We run printing presses and repair them ourselves. On each printing unit a cylinder must be shifted a few millimetres along its axis, while it turns, to bring the colours into register. We need an electric register actuator: a self-contained servo drive that pushes and pulls the cylinder, holds it, and reports where it is. A fitter should be able to take up wear and grease it on the press. A paper jam must not wreck it.

It bolts to a flat bracket with four M8 screws on a 32 mm square and two 8 mm dowels 32 mm apart across the axis. The cylinder's axis lies 41 mm above the bracket. Its end has a 40 H7 bore, 4 mm deep, and three M6 threads on a 60 mm circle. At mid-stroke that end stands 65 mm ahead of the screw pattern's centre. It turns at up to 1,000 rpm. The cabinet has 3 x 400 V reversing contactors with a 230 V coil circuit. The register controller gives 24 V and reads 0 to 10 V. Corrections are short, with pauses. The air carries paper dust, ink mist and oily wash-up fluid.

The maker is a machine builder with turning, milling, grinding, sheet-metal and assembly shops, and with suppliers for castings, forgings, mouldings, gears, heat treatment and electronics.

| Target | Value |
|---|---|
| Volume | 300 a year |
| Stroke | ±5 mm |
| Thrust, both ways | 3 kN |
| Speed | 0.52 mm/s |
| Thrust in a jam | at most 10 kN |
| Power off | holds 3 kN |
| Axial play at the cylinder | at most 0.05 mm |
| Length x width x height, without cables | 300 x 95 x 145 mm |
| Mass | at most 9 kg |
| Mains power | 60 W |
| Protection | IP54 |
| Price | about €2,500 |

---

**What the press does to the drive**

Three cases size it. In a correction it moves 3 kN at 0.52 mm/s, only 1.6 W of useful work, so losses matter little. At rest it holds 3 kN while the cylinder spins. In a jam it may push with up to 10 kN. The line of thrust lies 41 mm above the bracket, so 10 kN tilts the unit with 410 N m. Shared by two M8 screws 32 mm from the other pair, that is 6.4 kN each.

**Decisions**

1. **Everything on one axis.** A 75 mm motor beside an 82 mm block would be 157 mm wide. A crosswise motor with a worm also breaks the 95 mm limit, as motor tube, end cap and cover alone are 96 mm long. In line, the unit is 82 mm wide and uses the generous length.

2. **A plain screw that holds by friction.** A ball screw runs easily but needs a brake. An M24 x 2 thread has a lead angle of atan(2 / (π x 22.7)) = 1.6°, far below its friction angle. With friction of 0.13 it needs 3,000 N x 11.35 mm x tan 10° = 6 N m. The price rules out a hardened, ground thread: the screw is 42CrMo4 with a turned thread, in phosphor bronze nuts. Eight full turns give about 620 mm² of flank, so 5 MPa at 3 kN.

3. **Two nuts against play.** Their heads bear on the block from opposite sides, so no small screw carries thrust. The rear nut is pressed in. The front one has twelve notches. A fitter levers it round through a plugged M12 port until the play is gone, then locks it with a set screw reached through the block's chamfer.

4. **A spinning flange on the screw's nose.** A back-to-back pair of 7203 bearings takes thrust both ways with light preload. Thrust runs from flange through bearings, screw and nuts into the block; gear and motor lie outside that path. The thinnest section of the screw that carries thrust, 15.4 mm, sees 43 MPa at 8 kN.

5. **An induction motor.** The contactors can switch it directly, while a stepper or servomotor would add drive electronics to every unit. It gives 30 W and 0.2 N m at 1,400 rpm. Rated thrust needs 6 / 89 = 0.067 N m before gear losses, and an estimated 0.11 N m with them.

6. **89 to 1 in one stage.** Speed and lead ask for 15.6 rpm at the screw. Ordinary planetary gearing needs two stages. An 89-tooth wheel rolling in a 90-tooth ring does it with two gears. The nominal throw of 0.25 mm would leave 0.05 mm between the tips on the far side; with shifted teeth and 0.55 mm it is 0.35 mm at mid-face. The eccentric's journal is skewed by 0.75°, so the wheel's axis crosses the main axis at a toothed coupling 42 mm ahead. The coupling's long hub teeth slide through the stroke.

7. **A slip clutch at the screw.** The motor's rated torque makes 0.2 x 89 = 17.8 N m before gear losses, and an induction motor peaks well above its rating. An overload relay reacts too late. A greased bronze cone and washer, pressed by disc springs, hold 8.2 N mm per newton: 1,700 N gives 14 N m, within 2. At 16 N m the thrust is about 8 kN.

8. **Stops that can't wedge the thread.** A lug on a collar meets a pin sideways at 6 mm each way. The force is 16 N m / 25 mm = 640 N. One turn earlier the lug clears the pin by 0.5 mm.

9. **Position read at the screw.** A counter on the motor would lose its place when the clutch slips. A sprung tappet follows the collar's ground face, and its pin moves a 15 mm potentiometer. The 10 mm stroke gives 1.7 to 8.3 V. Only the tappet's spring drives the pin rearward, so the screw can't crush the potentiometer.

10. **Steel for the loaded frame.** Block, middle housing and clamp plate are C45. The mass limit allows it, and pressed pins and small threads sit well in it. Four M10 bolts at 20 N m clamp them with about 10 kN each. The clamp plate is also the motor's front shield, so the ring gear and front bearing share one piece.

11. **Closed against dust, open inside.** Wiper, lip seal, O-rings, gasket and foam close the unit, with sealant on the middle housing's faces. The 47 mm neck displaces 8.7 cm³ in 5 mm, so a 4 mm breather joins its room to the gear's. Stainless motor covers need no paint.

12. **Cables on the fixed body.** The motor cable leaves upward and the sensor cable rearward, so neither flexes with the stroke. The motor cable has three phases, earth and two cores for a thermal switch in the coil circuit.

**How 300 a year are made**

- Block: milled and bored from bar. Castings would need patterns and most of the same machining.
- Housings, clamp plate, nuts, clutch cone and washer, tappet, eccentric, flange and motor covers: turned, with mating seats cut in one chucking where possible.
- Wheel and hub: hobbed, hardened and ground; the wheel's inner teeth are shaped. The ring's teeth are broached and induction-hardened.
- Counterweight and stop collar: turned slugs with milled outlines.
- Sensor: turned aluminium sleeve, milled saddle, bent strap and carrier, etched board.
- Screw and motor shaft: turned, with their bearing seats ground.
- Gasket and foam: cut from sheet. Tappet spring: coiled from wire.
- Bought: stator and rotor, bearings, seals, disc springs, potentiometer, glands, screws and pins.

**Building it up**

1. Press the rear nut, stop pin and dowel into the block; add front nut, screw, set screw, plug, nipple and wiper.
2. Add tappet, sensor pin, collar and clutch. Set the clutch with the lug against its front pin, then fit the middle housing.
3. Build the motor on the clamp plate, with the ring gear. Slide on the wheel with its bearing and eccentric, then the counterweight, through the coupling's teeth.
4. Join both halves as the coupling engages; tighten the tie bolts crosswise.
5. Put the lip seal and the three M6 mounting screws in the neck, as at mid-stroke the screws are too long to enter later. Fit neck, bearings, locknut, shim, O-ring and flange disc.
6. Fit the sensor, zero it by sliding it up to 0.8 mm under its strap, then wire and close the end cap.

In service, two flush nipples on the port's side take grease, and the sensor's insert draws out rearward.

**Against the brief**

| Target | Verdict |
|---|---|
| 300 a year | not shown; it needs no dedicated casting or moulding tools, but hours per unit must be set against the shops' capacity |
| ±5 mm | met; stops at ±6 mm |
| 3 kN | to be tested; motor torque has an estimated margin of 1.8 |
| 0.52 mm/s | met at 1,400 rpm: 1,400 / 89 x 2 / 60 = 0.524 mm/s |
| Jam, 10 kN | 8 kN calculated at a friction of 0.13; to be tested, as a slicker thread raises it: below about 0.10 it passes 10 kN, and the clutch must be set lower |
| Holds 3 kN | to be tested under press vibration |
| Play, 0.05 mm | to be tested at both ends of travel |
| 300 x 95 x 145 mm | met: 271 x 82 x 129.5 mm, at the front stop with thread caps on |
| 9 kg | 7.7 kg estimated; to be weighed |
| 60 W | to be tested |
| IP54 | to be tested |
| €2,500 | not costed; the turned thread, single gear stage, contactor-fed motor and stock bearings serve it |
| Interfaces | met in size: M8 and dowels at 32 mm, axis at 41 mm, spigot 40 h6 x 3 mm, M6 on 60 mm, 24 + 41 = 65 mm ahead. The M6 screws reach 13.5 mm into the cylinder, so the depth of its threads must be asked |

Trade-offs, and what they leave open:
- With a dynamic rating of about 11 kN, the flange bearings last (11 / (0.57 x 3))³ = 266 million turns. That is 4,400 h if full thrust and 1,000 rpm never let up, so they are a service item.
- The gear's contact ratio is only an estimated 1.05 to 1.15; noise and wear need testing. It must first be worked out with the tolerances of tips and throw, and the tooth form changed if it can fall below 1.
- The tappet spring has an estimated fatigue margin of 1.3.
- Play is taken up at mid-stroke, where the thread wears most, so it may run tighter at the ends. Torque there must be measured on a worn screw, to fix when screw and nuts are replaced.
- The motor has no fan and suits only intermittent duty; its heating over the press's corrections and pauses is still to be measured.
- Block, clamp plate and flange are bare C45 and need an oil film against rust. Wash-up fluid can strip it, so a plating must be chosen or the film proven before release.

design.py (build123d, millimetres) builds the pieces and their assembly, and ends with product, the parts list, where each made piece names the folder of its shop programs. Its other words: bodies: what moves as one, the first standing still; joins: how the copies of a body hold; joints: a tree, each at 0 in the pose drawn; flexible: thin and springy; couples: gears, screws, belts and cables; followers: pushed along until they touch; springs: their two ends; cables: drawn only; order: each copy with the way it comes from, and how far; show: about six seconds of the product at work; stands: false if it is held, hung or bolted down; mounted: what a wall, door or bench holds; hosted: borne by the machine named in part_of; planet: wheels on a carrier; part_of: the larger machine; carries: the load of its use; yearly: how many are made in a year; spec: the ratings, loads, sizes and flows of such a product; drives: what moves each axis; tools: tool points with their payload; tolerances: datums, sizes and fits that matter, by piece. Part 1 of 3:

FILE: design.py
"""Register actuator for a printing press: induction motor, 89:1 eccentric gear, slip clutch, M24 x 2 screw, spinning output flange, position sensor."""
from math import acos, asin, atan, cos, degrees, pi, radians, sin, sqrt, tan

from build123d import *


# The main axis runs along x, from the flange to the motor, with x = 0 at the block's front face.
# A piece on it has its own z along that axis and its own x upward; its angles run from the top toward -y.

# ---- Standard sizes
PITCH = {2.5: 0.45, 3: 0.5, 4: 0.7, 5: 0.8, 6: 1, 8: 1.25, 10: 1.5, 12: 1.5, 16: 1.5, 17: 1, 24: 2}
TAP_DRILL = {2.5: 2.05, 3: 2.5, 4: 3.3, 5: 4.2, 6: 5, 8: 6.8, 10: 8.5, 12: 10.5, 16: 14.5, 24: 22}
CLEARANCE = {2.5: 2.9, 3: 3.4, 4: 4.5, 6: 6.6, 10: 11}
COUNTERBORE = {2.5: 5, 3: 6, 4: 7.5, 10: 17}
CAP_HEAD = {2.5: (4.5, 2), 3: (5.5, 2.5), 4: (7, 3), 6: (10, 5), 10: (16, 8)}  # diameter, key
BUTTON_HEAD = {3: (5.7, 1.65, 2), 4: (7.6, 2.2, 2.5)}  # diameter, height, key
EDGE, LEAD_IN, MOUTH = 0.3, 0.5, 0.2  # chamfers: broken edge, start of a fit, mouth of a small hole
CENTRE_HOLE = 3  # in shafts that are ground between centres
PLAY, PIN_PRESS, BEARING_PRESS, ROTOR_PRESS = 0.04, 0.02, 0.01, 0.03  # running and slip fits; interference of dowels, bearing rings and the rotor
CORD, GROOVE_W, GROOVE_DEPTH = 1.5, 2, 1.2  # O-rings, squeezed 20%
DOWEL, DOWEL_L, DOWEL_HOLE = 3, 8, 3.1  # clocking pins, ISO 2338: pressed half into one piece, free in the other
NIPPLE, NIPPLE_L, NIPPLE_AF, NIPPLE_HEAD, NIPPLE_ROOM_D = 6, 5.5, 7, 3, 12  # flush grease nipples, DIN 3405 A

# ---- Travel
STROKE, OVERTRAVEL = 5, 6  # each way: the controller's limit and the dog stop
THREAD, LEAD = 24, 2
THRUST = 3000  # N, which takes 6 N m at the greased screw

# ---- Front block, tie bolts, clamp plate
SQUARE, CORNER = 82, 7
AXIS_Z = SQUARE / 2
BLOCK_L, MIDDLE_L, PLATE_T = 48, 56, 13
X_PLATE = BLOCK_L + MIDDLE_L
BOLT, BOLT_L, BOLT_SQUARE, BOLT_SEAT, BOLT_THREAD_L = 10, 80, 61, 34.5, 37  # drawn up crosswise to 20 N m, with thread lock: 65 MPa on the middle housing's end
BOSS_D, BOSS_L = 60, 4  # holds the wiper
WIPER_D, WIPER_W = 55, 4
RECESS_D, RECESS_L = 52, 10  # room for the neck
CAVITY_D, X_CAVITY = 56, 42
BREATHER_D, BREATHER_ANGLE = 4, -45  # joins the neck's room to the gear's, so that the stroke doesn't pump against the seals
MOUNT, MOUNT_SQUARE, MOUNT_DEPTH, MOUNT_DOWEL, MOUNT_DOWEL_DEPTH = 8, 32, 10, 8, 8  # in the underside: four screws, and two dowels ISO 8734 that take the thrust
X_LOCK, LOCK_ANGLE, LOCK_ACCESS, LOCK_SCREW, LOCK_SCREW_L = 13.5, 45, 5.5, 5, 12
SERVICE_ANGLE, X_PORT, PORT, PORT_DEPTH, PORT_PLUG_L = 90, 8, 12, 12, 10  # in the side: a port through which a lever turns the backlash nut, plug DIN 906
NIPPLE_SUNK = NIPPLE_HEAD + 0.5
CORNER_R = (SQUARE - CORNER) / sqrt(2)

# ---- Nuts, screw and stops
NUT_D, NUT_PRESS, NUT_GAP, X_BACKLASH_NUT = 34, 0.05, 1, 4
NUT_L = (X_CAVITY - X_BACKLASH_NUT - NUT_GAP) / 2  # eight full turns each: 5 MPa on the flanks at the rated thrust
X_NUT = X_CAVITY - NUT_L
X_GREASE = X_NUT - NUT_GAP / 2
NUT_HEAD_D, NUT_HEAD_T, NUT_HEAD_ROOM_D = 38, 3, 38.5
BACKLASH_HEAD_D, BACKLASH_HEAD_T = 41, RECESS_L - X_BACKLASH_NUT
LEVER_NOTCHES, LEVER_NOTCH_W, LEVER_CIRCLE = 12, 4, 40
LOCK_SEAT_R = NUT_D / 2 + LOCK_SCREW_L + 1
DOG_GAP, DOG_PIN, DOG_PIN_L, DOG_PROUD, DOG_R = 0.5, 4, 10, 2, 25
COLLAR_T, LUG_W, LUG_R, LUG_SEAT_R = 5, 5, 26.2, 2.5
LUG_ANGLE = degrees(asin((LUG_W / 2 + LUG_SEAT_R) / DOG_R))
DOG_ANGLE = LUG_ANGLE - degrees((LUG_SEAT_R - DOG_PIN / 2) / DOG_R)
X_COLLAR = X_CAVITY + DOG_GAP + OVERTRAVEL
X_REAR_DOG = X_COLLAR + COLLAR_T + OVERTRAVEL + DOG_GAP
TAIL_D, HEX_AF, HEX_PLAY, TAIL_THREAD, TAIL_THREAD_L = 13.6, 12, 0.08, 10, 11
RELIEF_D, RELIEF_W, LAND_L = 21, 4, 5.5

# ---- Position pick-up
TAPPET_D, TAPPET_L, TAPPET_PLAY, TAPPET_CIRCLE, TAPPET_FLAT = 10, 29, 0.03, 50.5, 3.5
X_TAPPET = X_COLLAR - TAPPET_L
TAPPET_ROOM_D, TAPPET_ROOM_L = 11, 10  # a scallop that lets the tappet pass, in the walls of block and middle housing
X_TAPPET_FLOOR, SPRING_SEAT_L, POCKET_D, POCKET_L, VENT_D, VENT_CIRCLE = 11, 1, 8.3, 12.5, 3, 47.5
SPRING_WIRE, SPRING_D, SPRING_COILS, SPRING_FREE = 0.7, 8, 16, 46  # 8 to 12 N, against the plunger's 3; 480 to 730 MPa over the stroke, a safety of 1.3 against fatigue
SPRING_FITTED = X_TAPPET + POCKET_L - X_TAPPET_FLOOR
X_FINGER, FINGER_D, FINGER_L, FINGER_STUD, FINGER_STUD_L, FINGER_KEY, FINGER_KEY_DEPTH = 35, 4, 31.5, 3, 5.5, 2, 2.5
FINGER_SEAT_R = TAPPET_CIRCLE / 2 + TAPPET_FLAT
GUIDE_W, GUIDE_L, GUIDE_DEPTH = 4.3, 2 * OVERTRAVEL + FINGER_D + 1, SQUARE / 2 - FINGER_SEAT_R + 0.25

# ---- Slip clutch
# It is set to 14 N m, within 2. In a jam the thrust so ends at about 8 kN, and the motor's front bearing stays under half its static rating.
CONE_D, CONE_L, CONE_ANGLE, TAKE_UP = 22.5, 12.5, 10, 1  # the hub may follow the cone's wear by the take-up
X_CONE = X_COLLAR + COLLAR_T
X_HUB, HUB_L, HUB_ROOM_D = X_CONE + TAKE_UP, 19, 23
X_CLUTCH_WASHER, CLUTCH_WASHER_D, CLUTCH_WASHER_T = X_CONE + CONE_L + TAKE_UP, 22.6, 3
DISC_SPRING, DISC_SPRING_H, DISC_SPRINGS = (11.2, 22.5, 1.25), 1.42, 3  # DIN 2093 A, free height 1.75: 1.7 kN as fitted, in series
X_DISC_SPRINGS = X_CLUTCH_WASHER + CLUTCH_WASHER_T
X_TAIL_THREAD = X_DISC_SPRINGS - TAKE_UP
CLUTCH_NUT_AF, CLUTCH_NUT_T = 16, 5  # ISO 4035

# ---- Output flange
FLANGE_D, DISC_T, FLANGE_T, NECK_D, X_HOUSING = 70, 7, 7.5, 47, -34
X_DISC = X_HOUSING - DISC_T
HOUSING_L, SKIRT_BORE, SKIRT_L = 37.5, 42.5, 6.5
FLANGE_CIRCLE, FLANGE_ANGLE, FLANGE_SCREW, FLANGE_SCREW_L, NOTCH_W, NOTCH_DEPTH = 60, 25, 6, 25, 11, 3
DISC_ANGLE, DISC_SEAT = FLANGE_ANGLE + 60, 3.4
SPIGOT_D, SPIGOT_L = 40, 3  # centres the driven part, 40 h6
DISC_LIP_L, DISC_ROOM_D, DISC_FLOOR = 1.7, 34, 2.5
SHIM_T = 0.3  # chosen at assembly, 0.03 over the gap, so that the disc's lip clamps the outer rings
FLANGE_SEAL_D = 45.5  # middle of the O-ring that keeps the grease between housing and disc
THRUST_BEARING = JOURNAL_D, THRUST_D, THRUST_W = 17, 40, 12  # a matched pair of 7203, back to back: clamped by the locknut, they have their ground-in light preload
X_THRUST = X_HOUSING + DISC_LIP_L + SHIM_T
SEAL_D, SEAL_W, SEAL_LIP_BORE = 32, 4, 29
LOCKNUT_D, LOCKNUT_T, NOSE_L = 28, 5, 7  # KM3
X_SCREW = X_THRUST - NOSE_L
SCREW_L = X_TAIL_THREAD + TAIL_THREAD_L - X_SCREW
YELLOW_CAP_D, YELLOW_CAP_L, YELLOW_CAP_END = 8, 9, 1

# ---- Eccentric gear and coupling
GEAR_MODULE, RING_TEETH, WHEEL_TEETH, RING_SHIFT = 0.5, 90, 89, 1.77
WHEEL_TIP_D, RING_TIP_D, RING_ROOT_D = 45.5, 45.1, 47.1  # stub teeth, so that a difference of one tooth clears; contact ratio 1.05 to 1.15
THROW, WOBBLE_L, X_MESH = 0.55, 42, 105  # with a flank loaded, the tips pass at 0.12 less throw; the flanks run free at 0.08 more
X_COUPLING = X_MESH - WOBBLE_L
WOBBLE = degrees(atan(THROW / WOBBLE_L))
RING_D, RING_PLAY, RING_L, RING_POCKET, RING_CIRCLE, RING_SCREW_DEPTH, RING_SEAT, RING_DOWEL_ANGLE = 58, 0.02, 17, 10, 52.5, 6.5, 5.5, 15
X_RING = X_PLATE + RING_POCKET - RING_L
WHEEL_FACE, WHEEL_TAPER = 10, 2  # the teeth lie on a cone, so that the tilted wheel bears on its whole face
WHEEL_TUBE_D, WHEEL_ROOM_D, WHEEL_NOSE_D, WHEEL_NOSE_L = 40, 33, 42, 3
COUPLING_MODULE, COUPLING_TEETH, COUPLING_TIP_D, COUPLING_ROOT_D = 1, 30, 28.4, 32.6
COUPLING_L, COUPLING_PLAY = 4, 0.5  # the wheel's short teeth lie where the axes cross, and may float 0.2; play in place of crowning
X_WHEEL = X_COUPLING - COUPLING_L / 2
WHEEL_L = X_MESH + WHEEL_FACE / 2 + WHEEL_NOSE_L - X_WHEEL
WHEEL_BEARING = CAM_D, WHEEL_SEAT_D, WHEEL_BEARING_W = 17, 35, 10  # 6003
X_WHEEL_BEARING = X_MESH - WHEEL_BEARING_W / 2
CIRCLIP_GROOVE_D, CIRCLIP_GROOVE_W, CIRCLIP_T = 37, 1.6, 1.5  # DIN 472
X_ECCENTRIC, ECCENTRIC_SHOULDER_D, ECCENTRIC_NOSE_D, ECCENTRIC_NOSE_L = X_WHEEL_BEARING - 0.5, 21, 15, 2.5
WEIGHT_D, WEIGHT_HUB_D, WEIGHT_L = 27.6, 15.6, 8
X_WEIGHT = X_ECCENTRIC - WEIGHT_L
KEY_W, KEY_L, KEY_SEAT, KEYWAY, X_KEY = 3, 18, 1.8, 1.4, X_WEIGHT + 2.5  # DIN 6885
SHAFT_WASHER = (4.3, 12, 1.6)  # DIN 7349

# ---- Middle housing
MIDDLE_D = 66  # its flanks lie behind the tie bolts
MIDDLE_SPIGOT_L, MIDDLE_BORE, MIDDLE_WALL_BORE, MIDDLE_WALL_L = 2.5, 52, 42, 12
MIDDLE_DOWEL_ANGLE, X_GEAR_NIPPLE, NIPPLE_PAD_DEPTH = 90, 88, 1  # the nipple lies on the same side as the block's

# ---- Motor
MOTOR_D, TUBE_L, CAP_L, COVER_T = 75, 71, 22, 2.5
X_TUBE = X_PLATE + PLATE_T
X_CAP = X_TUBE + TUBE_L
X_GASKET, GASKET_T, GASKET_SQUEEZE, GASKET_PLAY = X_CAP + CAP_L, 0.5, 0.1, 0.4  # squeezed 20%
X_COVER = X_GASKET + GASKET_T - GASKET_SQUEEZE
COVER_CIRCLE, COVER_ANGLE, COVER_DEPTH, COVER_SPIGOT_L = 62, 30, 6.5, 3
STATOR_D, STATOR_BORE, STACK_L, X_STACK, WINDING_D, WINDING_BORE, WINDING_L = 70, 38, 32, 138, 55, 40, 11
ROTOR_D, ROTOR_BORE, END_RING_D, END_RING_BORE, END_RING_L = 37.5, 12, 36, 22, 4
TUBE_BORE, PLATE_SPIGOT_L, CAP_SPIGOT_L = 69, 7, 4
MOTOR_BEARING = SHAFT_D, MOTOR_SEAT_D, MOTOR_BEARING_W = 10, 26, 8  # 6000
FRONT_BEARING_PRESS, FRONT_BEARING_PLAY = 0.02, 0.01  # the gear's load turns with the shaft: the outer ring is pressed in, the inner one slips on and is clamped
FRONT_SEAT_D, FRONT_JOURNAL_D = MOTOR_SEAT_D - FRONT_BEARING_PRESS, SHAFT_D - FRONT_BEARING_PLAY
X_FRONT_BEARING, X_REAR_BEARING = X_TUBE + PLATE_SPIGOT_L - MOTOR_BEARING_W, 178
X_SHAFT, SHAFT_COLLAR_D, SHAFT_SCREW_DEPTH, SHAFT_HOLE_D = X_WEIGHT + 0.5, 14, 12, 21
WAVE_T, CAP_BOSS_D, CAP_WALL, TERMINAL_ROOM_D = 1, 33, 2.5, 51
STUD_CIRCLE, STUD_ANGLE, STUD_L, STUD_SEAT, STUD_DEPTH = 61, 60, 80, 12, 7
STUD_TUBE, STATOR_HOLE = (4.5, 5.5, TUBE_L - PLATE_SPIGOT_L - CAP_SPIGOT_L - 0.5), 5.6  # insulates each motor screw from shield to shield
GLAND_PAD_R, MOTOR_GLAND = 36, 16
LEAD_HOLE, LEAD_HOLE_R = 8, 21
TERMINAL_UP, TERMINAL_SPAN, TERMINAL_SIZE, TERMINAL_EAR_T, TERMINAL_PITCH = 5, 38, (10, 28, 12), 2.5, 5
EARTH_AT, LUG_T, LUG_REACH, LUG_HEIGHT, PLUG_L = (-11.5, 17), 0.8, 8, 7.5, 9
X_TERMINAL = X_CAP + CAP_WALL
MOTOR_VOLTS, MOTOR_WATTS, MOTOR_RPM, MOTOR_NM = 400, 30, 1400, 0.2  # the rated thrust takes about 0.11 N m

# ---- Sensor
SENSOR_UP, SENSOR_D, SENSOR_L, LID_T, X_SENSOR = 66, 43, 52, 6, 22
X_SENSOR_END = X_SENSOR + SENSOR_L
LID_CIRCLE, SENSOR_GLAND = 35, 12
SENSOR_BORE, LID_SPIGOT_L, LID_DEPTH, LID_SEAT, NOSE_ROOM_D, NOSE_FLOOR = 30, 3, 7, 4.5, 24, 3
STRAP_W, STRAP_T, STRAP_SPAN, STRAP_SCREWS, STRAP_DROP, STRAP_BEND, STRAP_CORNER, X_STRAP = 19, 1, 66, 55, 4, 1, 2, 24
STRAP_GAP, STRAP_DEPTH = 0.5, 9  # shims fill the gap, chosen at assembly 0.1 under it
SADDLE_H = SENSOR_UP - AXIS_Z - STRAP_DROP - STRAP_GAP
SADDLE_SCREWS, SADDLE_FOOT, SADDLE_DEPTH, TONGUE_W, FRONT_TONGUE_L, REAR_TONGUE_L = 33, 3.5, 10, 16, 6, 12
X_ZERO_PIN, ZERO_PIN_L, ZERO_RANGE = 50.5, 6, 0.8  # a pin under the sleeve, in a slot of the saddle, clocks the sensor and lets it slide this far each way
WINDOW_W, WINDOW_L = 6, GUIDE_L + 2 * ZERO_RANGE
FOAM_W, FOAM_T, FOAM_WEB = 12, 5, 3.5  # squeezed by 26 to 30% round the sensor's window
FOAM_L = 2 * OVERTRAVEL + FINGER_D + 2 * FOAM_WEB
CARRIER_T, CARRIER_W, CARRIER_L, CARRIER_DROP, CARRIER_BEND = 1.5, 25, 41, 4, 1.5
TAB_W, TAB_H, TAB_HOLE_UP, TAB_DEPTH = 6, 11, 3.2, 5.5
X_CARRIER = X_SENSOR_END - LID_SPIGOT_L - CARRIER_L
POT_SIZE, X_POT, POT_HOLES, PLUNGER_D, PLUNGER_L, POT_TRAVEL = (25, 14, 8), 45, ((4, 4.2), (20, -4.2)), 3, 21, 15
BOARD_L, BOARD_W, BOARD_T, BOARD_CORNER, BOARD_HOLE, BOARD_HOLES = 33, 26, 1.6, 1, 2.7, ((4, -8.75), (29, 8.75))
STANDOFF_D, STANDOFF_L = 4.2, 5
PH_PITCH, PH_DEPTH, PH_HEIGHT, PH_PROUD, POT_SOCKET_Y = 2, 7.6, 4.8, 2, 5  # JST PH
Z_SENSOR = AXIS_Z + SENSOR_UP
Z_CARRIER = Z_SENSOR - CARRIER_DROP
Z_BOARD = Z_CARRIER + STANDOFF_L
Z_PLUNGER = Z_CARRIER - POT_SIZE[2] / 2

# ---- Cables
MOTOR_CABLE_D, SENSOR_CABLE_D, CORE_D, STRIPPED_L = 9, 5, 1.8, 38
PLUG_GRIP = 0.06  # a plug's width over its socket's

BASE = (Align.CENTER, Align.CENTER, Align.MIN)
HANGING = (Align.CENTER, Align.CENTER, Align.MAX)


# ---- Sketches and hole tools that the pieces share

def around(circle, count, start=0):
    """Points evenly spaced on a pitch circle."""
    return [(circle / 2 * cos(radians(start + k * 360 / count)), circle / 2 * sin(radians(start + k * 360 / count))) for k in range(count)]


def section(outside, bore=()):
    """Half section of a turned piece. Corners are (diameter, z), with a chamfer as a third size, or a radius if that is negative."""
    corners = [*outside, *reversed(bore or [(0, outside[0][1]), (0, outside[-1][1])])]
    with BuildSketch(Plane.XZ) as half:
        with BuildLine():
            Polyline([(d / 2, z) for d, z, *_ in corners], close=True)
        make_face()
        for d, z, size in (c for c in corners if len(c) == 3):
            corner = half.vertices().sort_by_distance((d / 2, z, 0))[0]
            chamfer(corner, size) if size > 0 else fillet(corner, -size)
    return half.sketch


def hole_tool(*steps, flat=False):
    """What a drill takes out below z = 0: corners (diameter, depth), ending in the drill's point or flat."""
    d, depth = steps[-1]
    with BuildPart() as tool:
        revolve(section([(a, -b) for a, b in steps], [(0, 0), (0, -depth if flat else -depth - 0.3 * d)]), Axis.Z)
    return tool.part


def drill_depth(d, depth):
    return depth + 2.5 * PITCH[d]


def tapped(d, depth):
    return hole_tool((d + 2 * MOUTH, 0), (d, MOUTH), (d, depth), (TAP_DRILL[d], depth), (TAP_DRILL[d], drill_depth(d, depth)))


def drilled(d, depth):
    return hole_tool((d + 2 * MOUTH, 0), (d, MOUTH), (d, depth))


def reamed(d, depth):
    return hole_tool((d + 2 * MOUTH, 0), (d, MOUTH), (d, depth), (round(d, 1) - 0.2, depth), (round(d, 1) - 0.2, depth + 1))


def counterbored(d, seat, depth):
    return hole_tool((COUNTERBORE[d] + 2 * MOUTH, 0), (COUNTERBORE[d], MOUTH), (COUNTERBORE[d], seat), (CLEARANCE[d], seat), (CLEARANCE[d], depth))


def nipple_hole(sunk, thread_l, depth):
    return hole_tool((NIPPLE_ROOM_D, 0), (NIPPLE_ROOM_D, sunk), (NIPPLE, sunk), (NIPPLE, sunk + thread_l), (TAP_DRILL[NIPPLE], sunk + thread_l), (TAP_DRILL[NIPPLE], depth))


def front(z):
    """Turns a hole tool round, to enter a face at z that looks toward -z."""
    return Location((0, 0, z), (180, 0, 0))


def radial(angle, r, z):
    """Where a hole tool enters a piece from its side."""
    return Plane(origin=(r * cos(radians(angle)), r * sin(radians(angle)), z), x_dir=(0, 0, 1), z_dir=(cos(radians(angle)), sin(radians(angle)), 0)).location


def o_groove(seat_d, z):
    """The room for an O-ring in a spigot, from z on."""
    return section([(seat_d + 1, z), (seat_d + 1, z + GROOVE_W)], [(seat_d - 2 * GROOVE_DEPTH, z), (seat_d - 2 * GROOVE_DEPTH, z + GROOVE_W)])


def square_outline(z=0):
    with BuildSketch(Plane.XY.offset(z)) as outline:
        Rectangle(SQUARE, SQUARE)
        chamfer(outline.vertices(), CORNER)
    return outline.sketch


def hexagon(af):
    with BuildSketch() as outline:
        RegularPolygon(af / 2, 6, major_radius=False)
    return outline.sketch


def tooth_corners(module, teeth, low_d, high_d, shift=0, backlash=0):
    """One involute tooth of 20 degrees on +x, as (radius, angle) at the foot, middle and top of its flank."""
    involute = lambda a: tan(a) - a
    base, pressure = module * teeth / 2 * cos(radians(20)), radians(20)
    half = (pi / 2 + 2 * shift * tan(pressure) - backlash / module) / teeth + involute(pressure)
    return [(r, degrees(half - involute(acos(min(base / r, 1))))) for r in (low_d / 2, (low_d + high_d) / 4, high_d / 2)]


def gear_outline(module, teeth, low_d, high_d, shift=0, backlash=0):
    """A wheel's outline, or the room inside a ring."""
    flank, step = tooth_corners(module, teeth, low_d, high_d, shift, backlash), 360 / teeth
    polar = lambda r, a: (r * cos(radians(a)), r * sin(radians(a)))
    rising, falling = ([polar(r, way * a) for r, a in flank] for way in (-1, 1))
    with BuildLine() as tooth:
        ThreePointArc(rising)
        ThreePointArc(rising[2], polar(high_d / 2, 0), falling[2])
        ThreePointArc(falling[::-1])
        ThreePointArc(falling[0], polar(low_d / 2, step / 2), polar(low_d / 2, step - flank[0][1]))
    with BuildSketch() as outline:
        make_face([edge.rotate(Axis.Z, k * step) for k in range(teeth) for edge in tooth.edges()])
    return outline.sketch


def root_d(module, teeth, shift=0):
    return module * (teeth - 2.5 + 2 * shift)


# ---- Frame

BOLT_HOLES = around(BOLT_SQUARE * sqrt(2), 4, 45)
MOUNT_HOLES = [(y, BLOCK_L / 2 + z) for y, z in around(MOUNT_SQUARE * sqrt(2), 4, 45)]
MOUNT_DOWELS = [(way * MOUNT_SQUARE / 2, BLOCK_L / 2) for way in (1, -1)]
SADDLE_HOLES = [(way * SADDLE_SCREWS / 2, X_STRAP + STRAP_W / 2) for way in (1, -1)]
FRONT_DOG_AT, REAR_DOG_AT = (around(2 * DOG_R, 1, 180 + way * DOG_ANGLE)[0] for way in (-1, 1))
MIDDLE_DOWEL_AT, TAPPET_AT, VENT_AT = around((MIDDLE_D + CAVITY_D) / 2, 1, MIDDLE_DOWEL_ANGLE)[0], (TAPPET_CIRCLE / 2, 0), (VENT_CIRCLE / 2, 0)
BREATHER_AT, BREATHER_L = around(VENT_CIRCLE, 1, BREATHER_ANGLE)[0], X_CAVITY - RECESS_L
X_MIDDLE, X_NUT_HEAD, TAPPET_BORE_L, NIPPLE_THREAD_L = BLOCK_L - MIDDLE_SPIGOT_L, X_CAVITY - NUT_HEAD_T, X_CAVITY - X_TAPPET_FLOOR - SPRING_SEAT_L, NIPPLE_L + 2
TAPPET_REAMED_L, TAPPET_DRILL = TAPPET_BORE_L - 0.5, TAPPET_D - 0.2
BLOCK_BORE = [(WIPER_D + 2 * LEAD_IN, -BOSS_L), (WIPER_D, LEAD_IN - BOSS_L), (WIPER_D, WIPER_W - BOSS_L), (RECESS_D, WIPER_W - BOSS_L), (RECESS_D, RECESS_L),
              (NUT_D, RECESS_L, LEAD_IN), (NUT_D, X_NUT_HEAD, LEAD_IN), (NUT_HEAD_ROOM_D, X_NUT_HEAD), (NUT_HEAD_ROOM_D, X_CAVITY), (CAVITY_D, X_CAVITY), (CAVITY_D, X_MIDDLE),
              (MIDDLE_D, X_MIDDLE), (MIDDLE_D, BLOCK_L - LEAD_IN), (MIDDLE_D + 2 * LEAD_IN, BLOCK_L)]


def make_front_block():
    with BuildPart() as block:
        extrude(square_outline(), BLOCK_L)
        chamfer(block.edges().group_by(Axis.Z)[0] + block.edges().group_by(Axis.Z)[-1], EDGE)
        Cylinder(BOSS_D / 2, BOSS_L, align=HANGING)
        chamfer(block.edges().group_by(Axis.Z)[0], EDGE)
        revolve(section(BLOCK_BORE), Axis.Z, mode=Mode.SUBTRACT)
        with Locations(BOLT_HOLES), Locations(front(0)):
            add(counterbored(BOLT, BOLT_SEAT, BLOCK_L), mode=Mode.SUBTRACT)
        for hole, places in ((tapped(MOUNT, MOUNT_DEPTH), MOUNT_HOLES), (reamed(MOUNT_DOWEL, MOUNT_DOWEL_DEPTH), MOUNT_DOWELS)):
            with Locations([Location((-SQUARE / 2, y, z), (0, -90, 0)) for y, z in places]):
                add(hole, mode=Mode.SUBTRACT)
        with Locations((*FRONT_DOG_AT, X_CAVITY)):
            add(reamed(DOG_PIN - PIN_PRESS, DOG_PIN_L - DOG_PROUD), mode=Mode.SUBTRACT)
        with Locations((*MIDDLE_DOWEL_AT, X_MIDDLE)):
            add(reamed(DOWEL - PIN_PRESS, DOWEL_L / 2), mode=Mode.SUBTRACT)
        # The tappet's scallop and bore, with a vented seat that centres its spring
        with Locations((*TAPPET_AT, X_CAVITY)):
            Cylinder(TAPPET_ROOM_D / 2, BLOCK_L - X_CAVITY, align=BASE, mode=Mode.SUBTRACT)
            add(hole_tool((TAPPET_D + 2 * MOUTH, 0), (TAPPET_D, MOUTH), (TAPPET_D, TAPPET_REAMED_L), (TAPPET_DRILL, TAPPET_REAMED_L), (TAPPET_DRILL, TAPPET_BORE_L), flat=True), mode=Mode.SUBTRACT)
            Cylinder(POCKET_D / 2, X_CAVITY - X_TAPPET_FLOOR, align=HANGING, mode=Mode.SUBTRACT)
        with Locations((*VENT_AT, RECESS_L)):
            Cylinder(VENT_D / 2, X_TAPPET_FLOOR - RECESS_L, align=BASE, mode=Mode.SUBTRACT)
        with Locations((*BREATHER_AT, RECESS_L)):
            Cylinder(BREATHER_D / 2, BREATHER_L, align=BASE, mode=Mode.SUBTRACT)
        # The lever's port, and the grease way to the gap between the nuts
        with Locations(radial(SERVICE_ANGLE, SQUARE / 2, X_PORT)):
            add(tapped(PORT, PORT_DEPTH), mode=Mode.SUBTRACT)
        with Locations(radial(SERVICE_ANGLE, SQUARE / 2, X_GREASE)):
            add(nipple_hole(NIPPLE_SUNK, NIPPLE_THREAD_L, (SQUARE - NUT_D) / 2 + 1), mode=Mode.SUBTRACT)
        with Locations([Location((SQUARE / 2, y, z), (0, 90, 0)) for y, z in SADDLE_HOLES]):
            add(tapped(4, SADDLE_DEPTH), mode=Mode.SUBTRACT)
        # The slot keeps the sensor's pin upright, and so the tappet from turning
        with BuildSketch(Plane.YZ.offset(SQUARE / 2)):
            with Locations((0, X_FINGER)):
                SlotOverall(GUIDE_L, GUIDE_W, rotation=90)
        extrude(amount=-GUIDE_DEPTH, mode=Mode.SUBTRACT)
        # Way in for the key of the backlash nut's set screw
        with Locations(radial(LOCK_ANGLE, CORNER_R, X_LOCK)):
            add(drilled(LOCK_ACCESS, CORNER_R - LOCK_SEAT_R), mode=Mode.SUBTRACT)
            Cylinder(LOCK_SCREW / 2, CORNER_R, align=HANGING, mode=Mode.SUBTRACT)
    return block.part


PLATE_L = PLATE_T + PLATE_SPIGOT_L
PLATE_GROOVE = PLATE_T + 2.5
RING_HOLES = around(RING_CIRCLE, 4)
RING_DOWEL_AT = around(RING_CIRCLE, 1, RING_DOWEL_ANGLE)[0]
STUD_HOLES = around(STUD_CIRCLE, 4, STUD_ANGLE)
PLATE_SPIGOT = [(TUBE_BORE - PLAY, PLATE_T), (TUBE_BORE - PLAY, PLATE_L, LEAD_IN)]
PLATE_BORE = [(RING_D + 2 * LEAD_IN, 0), (RING_D, LEAD_IN), (RING_D, RING_POCKET), (SHAFT_HOLE_D, RING_POCKET), (SHAFT_HOLE_D, PLATE_L - MOTOR_BEARING_W),
              (FRONT_SEAT_D, PLATE_L - MOTOR_BEARING_W), (FRONT_SEAT_D, PLATE_L - LEAD_IN), (FRONT_SEAT_D + 2 * LEAD_IN, PLATE_L)]


def make_clamp_plate():
    """It is also the motor's front end shield, so that ring gear and bearing sit in one piece."""
    with BuildPart() as plate:
        extrude(square_outline(), PLATE_T)
        chamfer(plate.edges().group_by(Axis.Z)[0] + plate.edges().group_by(Axis.Z)[-1], EDGE)
        revolve(section(PLATE_SPIGOT), Axis.Z)
        revolve(section(PLATE_BORE), Axis.Z, mode=Mode.SUBTRACT)
        revolve(o_groove(TUBE_BORE, PLATE_GROOVE), Axis.Z, mode=Mode.SUBTRACT)
        with Locations(BOLT_HOLES), Locations(front(0)):
            add(drilled(BOLT, PLATE_T), mode=Mode.SUBTRACT)
        with Locations([(x, y, PLATE_L) for x, y in RING_HOLES]):
            add(counterbored(3, RING_SEAT, PLATE_L - RING_POCKET), mode=Mode.SUBTRACT)
        with Locations([(x, y, PLATE_L) for x, y in STUD_HOLES]):
            add(tapped(4, STUD_DEPTH), mode=Mode.SUBTRACT)
        with Locations(RING_DOWEL_AT), Locations(front(RING_POCKET)):
            add(reamed(DOWEL - PIN_PRESS, DOWEL_L / 2), mode=Mode.SUBTRACT)
    return plate.part


RING_PILOT, MIDDLE_WALL, MIDDLE_NIPPLE = X_RING - BLOCK_L - 0.5, X_REAR_DOG - BLOCK_L, X_GEAR_NIPPLE - BLOCK_L
MIDDLE_OUTSIDE = [(MIDDLE_D - PLAY, -MIDDLE_SPIGOT_L, EDGE), (MIDDLE_D - PLAY, MIDDLE_L, EDGE)]
MIDDLE_INSIDE = [(CAVITY_D, -MIDDLE_SPIGOT_L, EDGE), (CAVITY_D, MIDDLE_WALL), (MIDDLE_WALL_BORE, MIDDLE_WALL, EDGE), (MIDDLE_WALL_BORE, MIDDLE_WALL + MIDDLE_WALL_L, EDGE),
                 (MIDDLE_BORE, MIDDLE_WALL + MIDDLE_WALL_L, -0.8), (MIDDLE_BORE, RING_PILOT), (RING_D, RING_PILOT), (RING_D, MIDDLE_L, LEAD_IN)]


def make_middle_housing():
    """It carries the rear stop pin, and so a dowel clocks it to the block."""
    with BuildPart() as housing:
        revolve(section(MIDDLE_OUTSIDE, MIDDLE_INSIDE), Axis.Z)
        with Locations((*TAPPET_AT, -MIDDLE_SPIGOT_L)):
            Cylinder(TAPPET_ROOM_D / 2, TAPPET_ROOM_L, align=BASE, mode=Mode.SUBTRACT)
        with Locations(REAR_DOG_AT), Locations(front(MIDDLE_WALL)):
            add(reamed(DOG_PIN - PIN_PRESS, DOG_PIN_L - DOG_PROUD), mode=Mode.SUBTRACT)
        with Locations(MIDDLE_DOWEL_AT), Locations(front(-MIDDLE_SPIGOT_L)):
            add(reamed(DOWEL_HOLE, DOWEL_L / 2 + 1), mode=Mode.SUBTRACT)
        with Locations(radial(SERVICE_ANGLE, MIDDLE_D / 2, MIDDLE_NIPPLE)):
            add(nipple_hole(NIPPLE_PAD_DEPTH, NIPPLE_THREAD_L, NIPPLE_THREAD_L + 2), mode=Mode.SUBTRACT)
    return housing.part


# ---- Screw and nuts

NUT_BORE = [(THREAD, 0, MOUTH), (THREAD, NUT_L, MOUTH)]
NUT_OUTSIDE = [(NUT_D + NUT_PRESS, 0, LEAD_IN), (NUT_D + NUT_PRESS, NUT_L - NUT_HEAD_T), (NUT_HEAD_D, NUT_L - NUT_HEAD_T), (NUT_HEAD_D, NUT_L, EDGE)]


def make_lead_nut():
    """Pressed in; its head takes the screw's forward load into the block."""
    with BuildPart() as nut:
        revolve(section(NUT_OUTSIDE, NUT_BORE), Axis.Z)
    return nut.part


BACKLASH_NUT_OUTSIDE = [(BACKLASH_HEAD_D, 0, EDGE), (BACKLASH_HEAD_D, BACKLASH_HEAD_T, EDGE), (NUT_D - PLAY, BACKLASH_HEAD_T), (NUT_D - PLAY, NUT_L, LEAD_IN)]


def make_backlash_nut():
    """Its head takes the rearward load. With the unit on the press, at mid-stroke, it is levered round by its notches until the thread has no play."""
    with BuildPart() as nut:
        revolve(section(BACKLASH_NUT_OUTSIDE, NUT_BORE), Axis.Z)
        with BuildSketch():
            with PolarLocations((LEVER_CIRCLE + LEVER_NOTCH_W) / 2, LEVER_NOTCHES):
                SlotCenterToCenter(LEVER_NOTCH_W, LEVER_NOTCH_W)
        extrude(amount=BACKLASH_HEAD_T, mode=Mode.SUBTRACT)
    return nut.part


SCREW_SHOULDER = NOSE_L + 2 * THRUST_W
SCREW_TAIL, SCREW_HEX_END = X_COLLAR - X_SCREW, X_TAIL_THREAD - X_SCREW
JOURNAL_SEAT = JOURNAL_D + BEARING_PRESS
SCREW_OUTSIDE = [(JOURNAL_D, 0, 0.8), (JOURNAL_D, NOSE_L + 0.5), (JOURNAL_SEAT, NOSE_L + 1.5), (JOURNAL_SEAT, SCREW_SHOULDER), (THREAD, SCREW_SHOULDER, LEAD_IN),
                 (THREAD, SCREW_TAIL, 1.5), (TAIL_D, SCREW_TAIL), (TAIL_D, SCREW_HEX_END, 1), (TAIL_THREAD, SCREW_HEX_END), (TAIL_THREAD, SCREW_L, 1)]
SCREW_RELIEFS = [(JOURNAL_D - 1.6, NOSE_L, 2), (RELIEF_D, SCREW_SHOULDER + LAND_L, RELIEF_W), (TAIL_THREAD - 2.3, SCREW_HEX_END, 3)]  # diameter, from, width


def make_lead_screw():
    with BuildPart() as screw:
        revolve(section(SCREW_OUTSIDE, [(CENTRE_HOLE, 0), (0, CENTRE_HOLE / 2), (0, SCREW_L - CENTRE_HOLE / 2), (CENTRE_HOLE, SCREW_L)]), Axis.Z)
        for d, z, width in SCREW_RELIEFS:
            revolve(section([(THREAD + 1, z), (THREAD + 1, z + width)], [(d, z), (d, z + width)]), Axis.Z, mode=Mode.SUBTRACT)
        with BuildSketch(Plane.XY.offset(SCREW_TAIL)):
            Circle(TAIL_D)
            add(hexagon(HEX_AF - HEX_PLAY), mode=Mode.SUBTRACT)
        extrude(amount=SCREW_HEX_END - SCREW_TAIL, mode=Mode.SUBTRACT)
    return screw.part


def hexagon_hole(length):
    with BuildPart() as hole:
        extrude(hexagon(HEX_AF), length)
        revolve(section([(HEX_AF + 2 * EDGE, 0), (HEX_AF - 1, 0.5 + EDGE), (HEX_AF - 1, length - 0.5 - EDGE), (HEX_AF + 2 * EDGE, length)]), Axis.Z)
    return hole.part


def collar_outline():
    """What the stop pins' track leaves of a disc: a lug with a hollow seat on each side."""
    with BuildSketch() as outline:
        Circle(LUG_R)
        with BuildLine(mode=Mode.PRIVATE) as track:
            CenterArc((0, 0), DOG_R, LUG_ANGLE - 180, 360 - 2 * LUG_ANGLE)
        SlotArc(track.edge(), 2 * LUG_SEAT_R, mode=Mode.SUBTRACT)
    return outline.sketch


def make_stop_collar():
    """Its hardened lug meets a fixed pin sideways at each end of the travel, so that the thread can't wedge; it is timed by the hexagon, in steps of a third of a millimetre."""
    with BuildPart() as collar:
        extrude(collar_outline(), COLLAR_T)
        add(hexagon_hole(COLLAR_T), mode=Mode.SUBTRACT)
    return collar.part


TAPPET_OUTSIDE = [(TAPPET_D - TAPPET_PLAY, 0, EDGE), (TAPPET_D - TAPPET_PLAY, TAPPET_L, EDGE)]
TAPPET_FINGER, TAPPET_FLAT_W = X_FINGER - X_TAPPET, FINGER_D + 0.4


def make_tappet():
    """Its spring holds it to the collar's ground face, without play. Only that spring drives the sensor's pin aft, so the screw can't crush the potentiometer."""
    with BuildPart() as tappet:
        revolve(section(TAPPET_OUTSIDE, [(POCKET_D, 0), (POCKET_D, POCKET_L), (0, POCKET_L), (0, TAPPET_L)]), Axis.Z)
        with Locations(radial(0, TAPPET_FLAT, TAPPET_FINGER)):
            Box(TAPPET_FLAT_W, TAPPET_D, TAPPET_D, align=BASE, mode=Mode.SUBTRACT)
            Cylinder(FINGER_STUD / 2, TAPPET_D, align=HANGING, mode=Mode.SUBTRACT)
    return tappet.part


def make_tappet_spring():
    with BuildPart() as spring:
        with BuildSketch():
            Circle(SPRING_D / 2)
            Circle(SPRING_D / 2 - SPRING_WIRE, mode=Mode.SUBTRACT)
        extrude(amount=SPRING_FITTED)
    return spring.part


FINGER_RELIEF = (2.3, 1.1)
FINGER_OUTSIDE = [(FINGER_STUD, -FINGER_STUD_L, 0.4), (FINGER_STUD, -FINGER_RELIEF[1]), (FINGER_RELIEF[0], -FINGER_RELIEF[1]), (FINGER_RELIEF[0], 0), (FINGER_D, 0), (FINGER_D, FINGER_L, EDGE)]


def make_sensor_pin():
    """The finger that carries the screw's travel up into the sensor."""
    with BuildPart() as finger:
        revolve(section(FINGER_OUTSIDE), Axis.Z)
        with BuildSketch(Plane.XY.offset(FINGER_L)):
            add(hexagon(FINGER_KEY))
        extrude(amount=-FINGER_KEY_DEPTH, mode=Mode.SUBTRACT)
        with Locations((0, 0, FINGER_L)):
            add(drilled(FINGER_KEY, FINGER_KEY_DEPTH + 1), mode=Mode.SUBTRACT)
    return finger.part


# ---- Output flange

FLANGE_HOLES = around(FLANGE_CIRCLE, 3, FLANGE_ANGLE)
DISC_HOLES = around(FLANGE_CIRCLE, 3, DISC_ANGLE)
HOUSING_SHOULDER = X_THRUST + 2 * THRUST_W - X_HOUSING
SEAL_SEAT = HOUSING_L - SKIRT_L - SEAL_W
HOUSING_OUTSIDE = [(FLANGE_D, 0, MOUTH), (FLANGE_D, FLANGE_T, EDGE), (NECK_D, FLANGE_T, -0.8), (NECK_D, HOUSING_L, LEAD_IN)]
HOUSING_INSIDE = [(THRUST_D, 0, LEAD_IN), (THRUST_D, HOUSING_SHOULDER), (SEAL_LIP_BORE, HOUSING_SHOULDER), (SEAL_LIP_BORE, SEAL_SEAT), (SEAL_D, SEAL_SEAT),
                  (SEAL_D, HOUSING_L - SKIRT_L, LEAD_IN), (SKIRT_BORE, HOUSING_L - SKIRT_L), (SKIRT_BORE, HOUSING_L, EDGE)]


def make_bearing_housing():
    """Neck and rear disc of the flange: it spins with the driven part of the press."""
    with BuildPart() as housing:
        revolve(section(HOUSING_OUTSIDE, HOUSING_INSIDE), Axis.Z)
        with BuildSketch(Plane.XY.offset(FLANGE_T)):
            with PolarLocations((FLANGE_CIRCLE + NOTCH_W) / 2, 3, FLANGE_ANGLE):
                SlotCenterToCenter(NOTCH_W, NOTCH_W)
        extrude(amount=-NOTCH_DEPTH, mode=Mode.SUBTRACT)
        with BuildSketch():
            Circle((FLANGE_SEAL_D + GROOVE_W) / 2)
            Circle((FLANGE_SEAL_D - GROOVE_W) / 2, mode=Mode.SUBTRACT)
        extrude(amount=GROOVE_DEPTH, mode=Mode.SUBTRACT)
        with Locations(FLANGE_HOLES), Locations(front(0)):
            add(drilled(CLEARANCE[FLANGE_SCREW], FLANGE_T - NOTCH_DEPTH), mode=Mode.SUBTRACT)
        with Locations(DISC_HOLES), Locations(front(0)):
            add(drilled(3, FLANGE_T), mode=Mode.SUBTRACT)
    return housing.part


DISC_OUTSIDE = [(SPIGOT_D, -SPIGOT_L, LEAD_IN), (SPIGOT_D, 0), (FLANGE_D, 0, LEAD_IN), (FLANGE_D, DISC_T, MOUTH), (THRUST_D - PLAY, DISC_T), (THRUST_D - PLAY, DISC_T + DISC_LIP_L, EDGE)]
DISC_INSIDE = [(0, -SPIGOT_L), (0, DISC_FLOOR - SPIGOT_L), (DISC_ROOM_D, DISC_FLOOR - SPIGOT_L, -3), (DISC_ROOM_D, DISC_T + DISC_LIP_L, EDGE)]


def make_flange_disc():
    with BuildPart() as disc:
        revolve(section(DISC_OUTSIDE, DISC_INSIDE), Axis.Z)
        with Locations(FLANGE_HOLES), Locations(front(0)):
            add(drilled(CLEARANCE[FLANGE_SCREW], DISC_T), mode=Mode.SUBTRACT)
        with Locations(DISC_HOLES), Locations(front(0)):
            add(counterbored(3, DISC_SEAT, DISC_T), mode=Mode.SUBTRACT)
    return disc.part


# ---- Eccentric gear

RING_FORM = (GEAR_MODULE, RING_TEETH, RING_TIP_D, RING_ROOT_D, RING_SHIFT)
RING_OUTSIDE = [(RING_D - RING_PLAY, 0, LEAD_IN), (RING_D - RING_PLAY, RING_L, LEAD_IN)]
RING_INSIDE = [(RING_TIP_D - 0.2, 0, 1.1), (RING_TIP_D - 0.2, RING_L)]


def make_ring_gear():
    with BuildPart() as ring:
        revolve(section(RING_OUTSIDE, RING_INSIDE), Axis.Z)
        extrude(gear_outline(*RING_FORM), RING_L, mode=Mode.SUBTRACT)
        with Locations([(x, y, RING_L) for x, y in RING_HOLES]):
            add(tapped(3, RING_SCREW_DEPTH), mode=Mode.SUBTRACT)
        with Locations((*RING_DOWEL_AT, RING_L)):
            add(reamed(DOWEL_HOLE, DOWEL_L / 2 + 1), mode=Mode.SUBTRACT)
    return ring.part


COUPLING_FORM = (COUPLING_MODULE, COUPLING_TEETH, COUPLING_TIP_D, COUPLING_ROOT_D, 0, -COUPLING_PLAY)
WHEEL_SHOULDER = X_WHEEL_BEARING - X_WHEEL
CIRCLIP_AT, WHEEL_SEAT = WHEEL_SHOULDER + WHEEL_BEARING_W, WHEEL_SEAT_D - BEARING_PRESS
TEETH_FROM, TEETH_TO = (X_MESH + way * WHEEL_FACE / 2 - X_WHEEL for way in (-1, 1))
WHEEL_OUTSIDE = [(WHEEL_TUBE_D, 0, LEAD_IN), (WHEEL_TUBE_D, TEETH_FROM, -0.8), (WHEEL_TIP_D, TEETH_FROM, EDGE), (WHEEL_TIP_D, TEETH_TO, LEAD_IN), (WHEEL_NOSE_D, TEETH_TO), (WHEEL_NOSE_D, WHEEL_L, EDGE)]
WHEEL_INSIDE = [(COUPLING_TIP_D - 0.2, 0, LEAD_IN), (COUPLING_TIP_D - 0.2, COUPLING_L), (WHEEL_ROOM_D, COUPLING_L), (WHEEL_ROOM_D, WHEEL_SHOULDER), (WHEEL_SEAT, WHEEL_SHOULDER), (WHEEL_SEAT, WHEEL_L, EDGE)]


def wheel_shift(z):
    """The teeth's profile shift: none in the middle of the face, and less where the tilt carries them further out."""
    return (X_MESH - X_WHEEL - z) * tan(radians(WHEEL_TAPER)) / GEAR_MODULE


def wheel_gaps():
    with BuildPart() as gaps:
        with Locations((0, 0, TEETH_FROM)):
            Cylinder(WHEEL_TIP_D, WHEEL_FACE, align=BASE)
        loft([Pos(0, 0, z) * gear_outline(GEAR_MODULE, WHEEL_TEETH, root_d(GEAR_MODULE, WHEEL_TEETH, wheel_shift(z)), WHEEL_TIP_D + 0.2, wheel_shift(z)) for z in (TEETH_FROM, TEETH_TO)], ruled=True, mode=Mode.SUBTRACT)
    return gaps.part


def make_gear_wheel():
    """Wheel and coupling tube in one: the tapered outer teeth, module 0.5, roll in the ring gear; the inner ones, module 1, drive the hub."""
    with BuildPart() as wheel:
        revolve(section(WHEEL_OUTSIDE, WHEEL_INSIDE), Axis.Z)
        extrude(gear_outline(*COUPLING_FORM), COUPLING_L, mode=Mode.SUBTRACT)
        with Locations((0, 0, CIRCLIP_AT)):
            Cylinder(CIRCLIP_GROOVE_D / 2, CIRCLIP_GROOVE_W, align=BASE, mode=Mode.SUBTRACT)
        add(wheel_gaps(), mode=Mode.SUBTRACT)
    return wheel.part


# ---- Slip clutch

def cone_d(x):
    return CONE_D - 2 * (x - X_CONE) * tan(radians(CONE_ANGLE))


CONE_OUTSIDE = [(CONE_D, 0), (cone_d(X_CONE + CONE_L), CONE_L)]


def make_clutch_cone():
    """It sits on the screw's hexagon. Greased, cone and washer hold 8.2 N mm for each newton of the springs."""
    with BuildPart() as cone:
        revolve(section(CONE_OUTSIDE), Axis.Z)
        add(hexagon_hole(CONE_L), mode=Mode.SUBTRACT)
    return cone.part


HUB_TIP_D, HUB_SHOULDER = COUPLING_MODULE * (COUPLING_TEETH + 2), X_CLUTCH_WASHER - X_HUB
HUB_OUTSIDE = [(HUB_TIP_D, 0, EDGE), (HUB_TIP_D, HUB_L, 1)]
HUB_INSIDE = [(cone_d(X_HUB), 0), (cone_d(X_CLUTCH_WASHER), HUB_SHOULDER), (HUB_ROOM_D, HUB_SHOULDER, -0.5), (HUB_ROOM_D, HUB_L, EDGE)]


def make_coupling_hub():
    """Its long teeth slide in the wheel through the stroke; it drives the screw only by friction."""
    with BuildPart() as hub:
        revolve(section(HUB_OUTSIDE, HUB_INSIDE), Axis.Z)
        with BuildSketch():
            Circle(HUB_TIP_D)
            add(gear_outline(COUPLING_MODULE, COUPLING_TEETH, root_d(COUPLING_MODULE, COUPLING_TEETH), HUB_TIP_D + 0.2), mode=Mode.SUBTRACT)
        extrude(amount=HUB_L, mode=Mode.SUBTRACT)
    return hub.part


CLUTCH_WASHER_OUTSIDE = [(CLUTCH_WASHER_D, 0, LEAD_IN), (CLUTCH_WASHER_D, CLUTCH_WASHER_T)]

def make_clutch_washer():
    """It turns with the screw, so that a slipping hub can't work on springs and nut."""
    with BuildPart() as washer:
        revolve(section(CLUTCH_WASHER_OUTSIDE), Axis.Z)
        add(hexagon_hole(CLUTCH_WASHER_T), mode=Mode.SUBTRACT)
    return washer.part


# ---- Eccentric

def keyway(length):
    with BuildPart() as way:
        Box(SHAFT_D / 2 + KEYWAY, KEY_W, length, align=(Align.MIN, Align.CENTER, Align.MIN))
    return way.part


ECCENTRIC_L = X_FRONT_BEARING - X_ECCENTRIC
CAM_SHOULDER = X_WHEEL_BEARING + WHEEL_BEARING_W - X_ECCENTRIC
ECCENTRIC_OUTSIDE = [(ECCENTRIC_SHOULDER_D, 0), (ECCENTRIC_SHOULDER_D, ECCENTRIC_L - ECCENTRIC_NOSE_L, EDGE), (ECCENTRIC_NOSE_D, ECCENTRIC_L - ECCENTRIC_NOSE_L), (ECCENTRIC_NOSE_D, ECCENTRIC_L, MOUTH)]
ECCENTRIC_INSIDE = [(SHAFT_D, 0, EDGE), (SHAFT_D, ECCENTRIC_L, EDGE)]
CAM_SEAT = CAM_D + BEARING_PRESS
CAM_OUTSIDE = [(CAM_SEAT - 3, -0.8), (CAM_SEAT, 0.7), (CAM_SEAT, CAM_SHOULDER), (ECCENTRIC_SHOULDER_D + 4, CAM_SHOULDER)]


def skewed(x):
    """The wheel's axis, in a piece whose origin lies at x: it meets the main axis at the coupling."""
    return Pos(0, 0, X_COUPLING - x) * Rot(0, WOBBLE, 0) * Pos(0, 0, x - X_COUPLING)


def make_eccentric():
    with BuildPart() as eccentric:
        revolve(section(ECCENTRIC_OUTSIDE, ECCENTRIC_INSIDE), Axis.Z)
        journal = skewed(X_ECCENTRIC)
        revolve(journal * section([(ECCENTRIC_SHOULDER_D + 4, CAM_OUTSIDE[0][1])], CAM_OUTSIDE), Axis.Z.located(journal), mode=Mode.SUBTRACT)
        add(keyway(ECCENTRIC_L), mode=Mode.SUBTRACT)
    return eccentric.part


WEIGHT_FILLET = 4.5


def weight_outline():
    with BuildSketch() as outline:
        Circle(WEIGHT_D / 2)
        split(bisect_by=Plane.YZ, keep=Keep.BOTTOM)
        Circle(WEIGHT_HUB_D / 2)
        fillet(outline.vertices().filter_by(lambda v: abs(abs(v.Y) - WEIGHT_HUB_D / 2) < 1e-3), WEIGHT_FILLET)
    return outline.sketch


def make_counterweight():
    """It balances the 90 g mm of wheel, bearing and eccentric."""
    with BuildPart() as weight:
        extrude(weight_outline(), WEIGHT_L)
        revolve(section([(SHAFT_D + 2 * EDGE, 0), (SHAFT_D, EDGE), (SHAFT_D, WEIGHT_L - EDGE), (SHAFT_D + 2 * EDGE, WEIGHT_L)]), Axis.Z, mode=Mode.SUBTRACT)
        add(keyway(WEIGHT_L), mode=Mode.SUBTRACT)
    return weight.part


# ---- Motor

SHAFT_L = X_REAR_BEARING + MOTOR_BEARING_W - X_SHAFT
SHAFT_SEAT, SHAFT_COLLAR, SHAFT_STACK, SHAFT_REAR = (x - X_SHAFT for x in (X_FRONT_BEARING - 1, X_FRONT_BEARING + MOTOR_BEARING_W, X_STACK, X_REAR_BEARING))
BEARING_SEAT, ROTOR_SEAT = SHAFT_D + BEARING_PRESS, ROTOR_BORE + ROTOR_PRESS
SHAFT_OUTSIDE = [(SHAFT_D - PLAY / 2, 0, LEAD_IN), (SHAFT_D - PLAY / 2, SHAFT_SEAT), (FRONT_JOURNAL_D, SHAFT_SEAT + LEAD_IN), (FRONT_JOURNAL_D, SHAFT_COLLAR), (SHAFT_COLLAR_D, SHAFT_COLLAR, EDGE),
                 (SHAFT_COLLAR_D, SHAFT_STACK, EDGE), (ROTOR_SEAT, SHAFT_STACK), (ROTOR_SEAT, SHAFT_REAR, EDGE), (BEARING_SEAT, SHAFT_REAR), (BEARING_SEAT, SHAFT_L, LEAD_IN)]
KEY_AT = X_KEY + KEY_L / 2 - X_SHAFT


def make_motor_shaft():
    with BuildPart() as shaft:
        revolve(section(SHAFT_OUTSIDE, [(0, 0), (0, SHAFT_L - CENTRE_HOLE / 2), (CENTRE_HOLE, SHAFT_L)]), Axis.Z)
        with BuildSketch(Plane.YZ.offset(SHAFT_D / 2 - KEY_SEAT)):
            with Locations((0, KEY_AT)):
                SlotOverall(KEY_L, KEY_W, rotation=90)
        extrude(amount=KEY_SEAT, mode=Mode.SUBTRACT)
        with Locations(front(0)):
            add(tapped(4, SHAFT_SCREW_DEPTH), mode=Mode.SUBTRACT)
    return shaft.part


TUBE_OUTSIDE = [(MOTOR_D, 0, MOUTH), (MOTOR_D, TUBE_L, MOUTH)]
TUBE_INSIDE = [(TUBE_BORE, 0, LEAD_IN), (TUBE_BORE, X_STACK - X_TUBE), (STATOR_D, X_STACK - X_TUBE), (STATOR_D, TUBE_L, LEAD_IN)]


def make_motor_tube():
    with BuildPart() as tube:
        revolve(section(TUBE_OUTSIDE, TUBE_INSIDE), Axis.Z)
    return tube.part


CAP_FRONT = X_REAR_BEARING - X_CAP
CAP_GROOVE = -1 - GROOVE_W
CAP_SEAT_FLOOR = CAP_FRONT + MOTOR_BEARING_W + WAVE_T
CAP_OUTSIDE = [(CAP_BOSS_D, CAP_FRONT, LEAD_IN), (CAP_BOSS_D, -CAP_SPIGOT_L, -0.8), (STATOR_D - PLAY, -CAP_SPIGOT_L, LEAD_IN), (STATOR_D - PLAY, 0), (MOTOR_D, 0, MOUTH), (MOTOR_D, CAP_L, MOUTH)]
CAP_INSIDE = [(MOTOR_SEAT_D, CAP_FRONT, LEAD_IN), (MOTOR_SEAT_D, CAP_SEAT_FLOOR), (0, CAP_SEAT_FLOOR), (0, CAP_WALL), (TERMINAL_ROOM_D, CAP_WALL), (TERMINAL_ROOM_D, CAP_L, LEAD_IN)]
COVER_HOLES = around(COVER_CIRCLE, 4, COVER_ANGLE)
TERMINAL_HOLES = [(TERMINAL_UP, way * TERMINAL_SPAN / 2) for way in (1, -1)]


def make_end_cap():
    """Rear end shield and terminal room."""
    with BuildPart() as cap:
        revolve(section(CAP_OUTSIDE, CAP_INSIDE), Axis.Z)
        revolve(o_groove(STATOR_D, CAP_GROOVE), Axis.Z, mode=Mode.SUBTRACT)
        with Locations([(x, y, CAP_L) for x, y in STUD_HOLES]):
            add(counterbored(4, STUD_SEAT, CAP_L + CAP_SPIGOT_L), mode=Mode.SUBTRACT)
        with Locations([(x, y, CAP_L) for x, y in COVER_HOLES]):
            add(tapped(3, COVER_DEPTH), mode=Mode.SUBTRACT)
        for d, places in ((3, TERMINAL_HOLES), (4, [EARTH_AT]), (LEAD_HOLE, [(-LEAD_HOLE_R, 0)])):
            with Locations([(x, y, CAP_WALL) for x, y in places]):
                Cylinder(d / 2, CAP_WALL + CAP_SPIGOT_L, align=HANGING, mode=Mode.SUBTRACT)
        # M16 x 1.5 for the cable gland; a flat over the cap's whole length lets its hexagon, 19 across flats, turn down onto its seal
        with Locations(radial(0, GLAND_PAD_R, CAP_L / 2)):
            Box(CAP_L, MOTOR_D, MOTOR_D / 2 - GLAND_PAD_R, align=BASE, mode=Mode.SUBTRACT)
            Cylinder(MOTOR_GLAND / 2, GLAND_PAD_R, align=HANGING, mode=Mode.SUBTRACT)
    return cap.part


COVER_OUTSIDE = [(TERMINAL_ROOM_D - PLAY, -COVER_SPIGOT_L, EDGE), (TERMINAL_ROOM_D - PLAY, 0), (MOTOR_D, 0, MOUTH), (MOTOR_D, COVER_T, 0.8)]


def make_rear_cover():
    with BuildPart() as cover:
        revolve(section(COVER_OUTSIDE), Axis.Z)
        with Locations([(x, y, COVER_T) for x, y in COVER_HOLES]):
            add(drilled(CLEARANCE[3], COVER_T), mode=Mode.SUBTRACT)
    return cover.part


def make_cover_gasket():
    """It covers the whole face, so that it also closes the motor screws' holes."""
    with BuildPart() as gasket:
        with BuildSketch():
            Circle((MOTOR_D - GASKET_PLAY) / 2)
            Circle((TERMINAL_ROOM_D + GASKET_PLAY) / 2, mode=Mode.SUBTRACT)
            with Locations(COVER_HOLES):
                Circle(CLEARANCE[3] / 2, mode=Mode.SUBTRACT)
        extrude(amount=GASKET_T)
    return gasket.part


# ---- Sensor

SADDLE_SEAT = SENSOR_UP - AXIS_Z
SADDLE_L, SADDLE_FILLET = FRONT_TONGUE_L + STRAP_W + REAR_TONGUE_L, 4.2
STRAP_HOLES = [(STRAP_W / 2, way * STRAP_SCREWS / 2) for way in (1, -1)]
FOOT_HOLES = [(STRAP_W / 2, y) for y, _ in SADDLE_HOLES]


def saddle_outline():
    with BuildSketch() as outline:
        Rectangle(STRAP_W, STRAP_SPAN, align=(Align.MIN, Align.CENTER))
        fillet(outline.vertices(), STRAP_CORNER)
        with Locations((-FRONT_TONGUE_L, 0)):
            Rectangle(SADDLE_L, TONGUE_W, align=(Align.MIN, Align.CENTER))
        fillet(outline.vertices().filter_by(lambda v: abs(v.X - STRAP_W / 2) < STRAP_W / 2 + 1e-3 and abs(v.Y) < TONGUE_W), SADDLE_FILLET)
    return outline.sketch
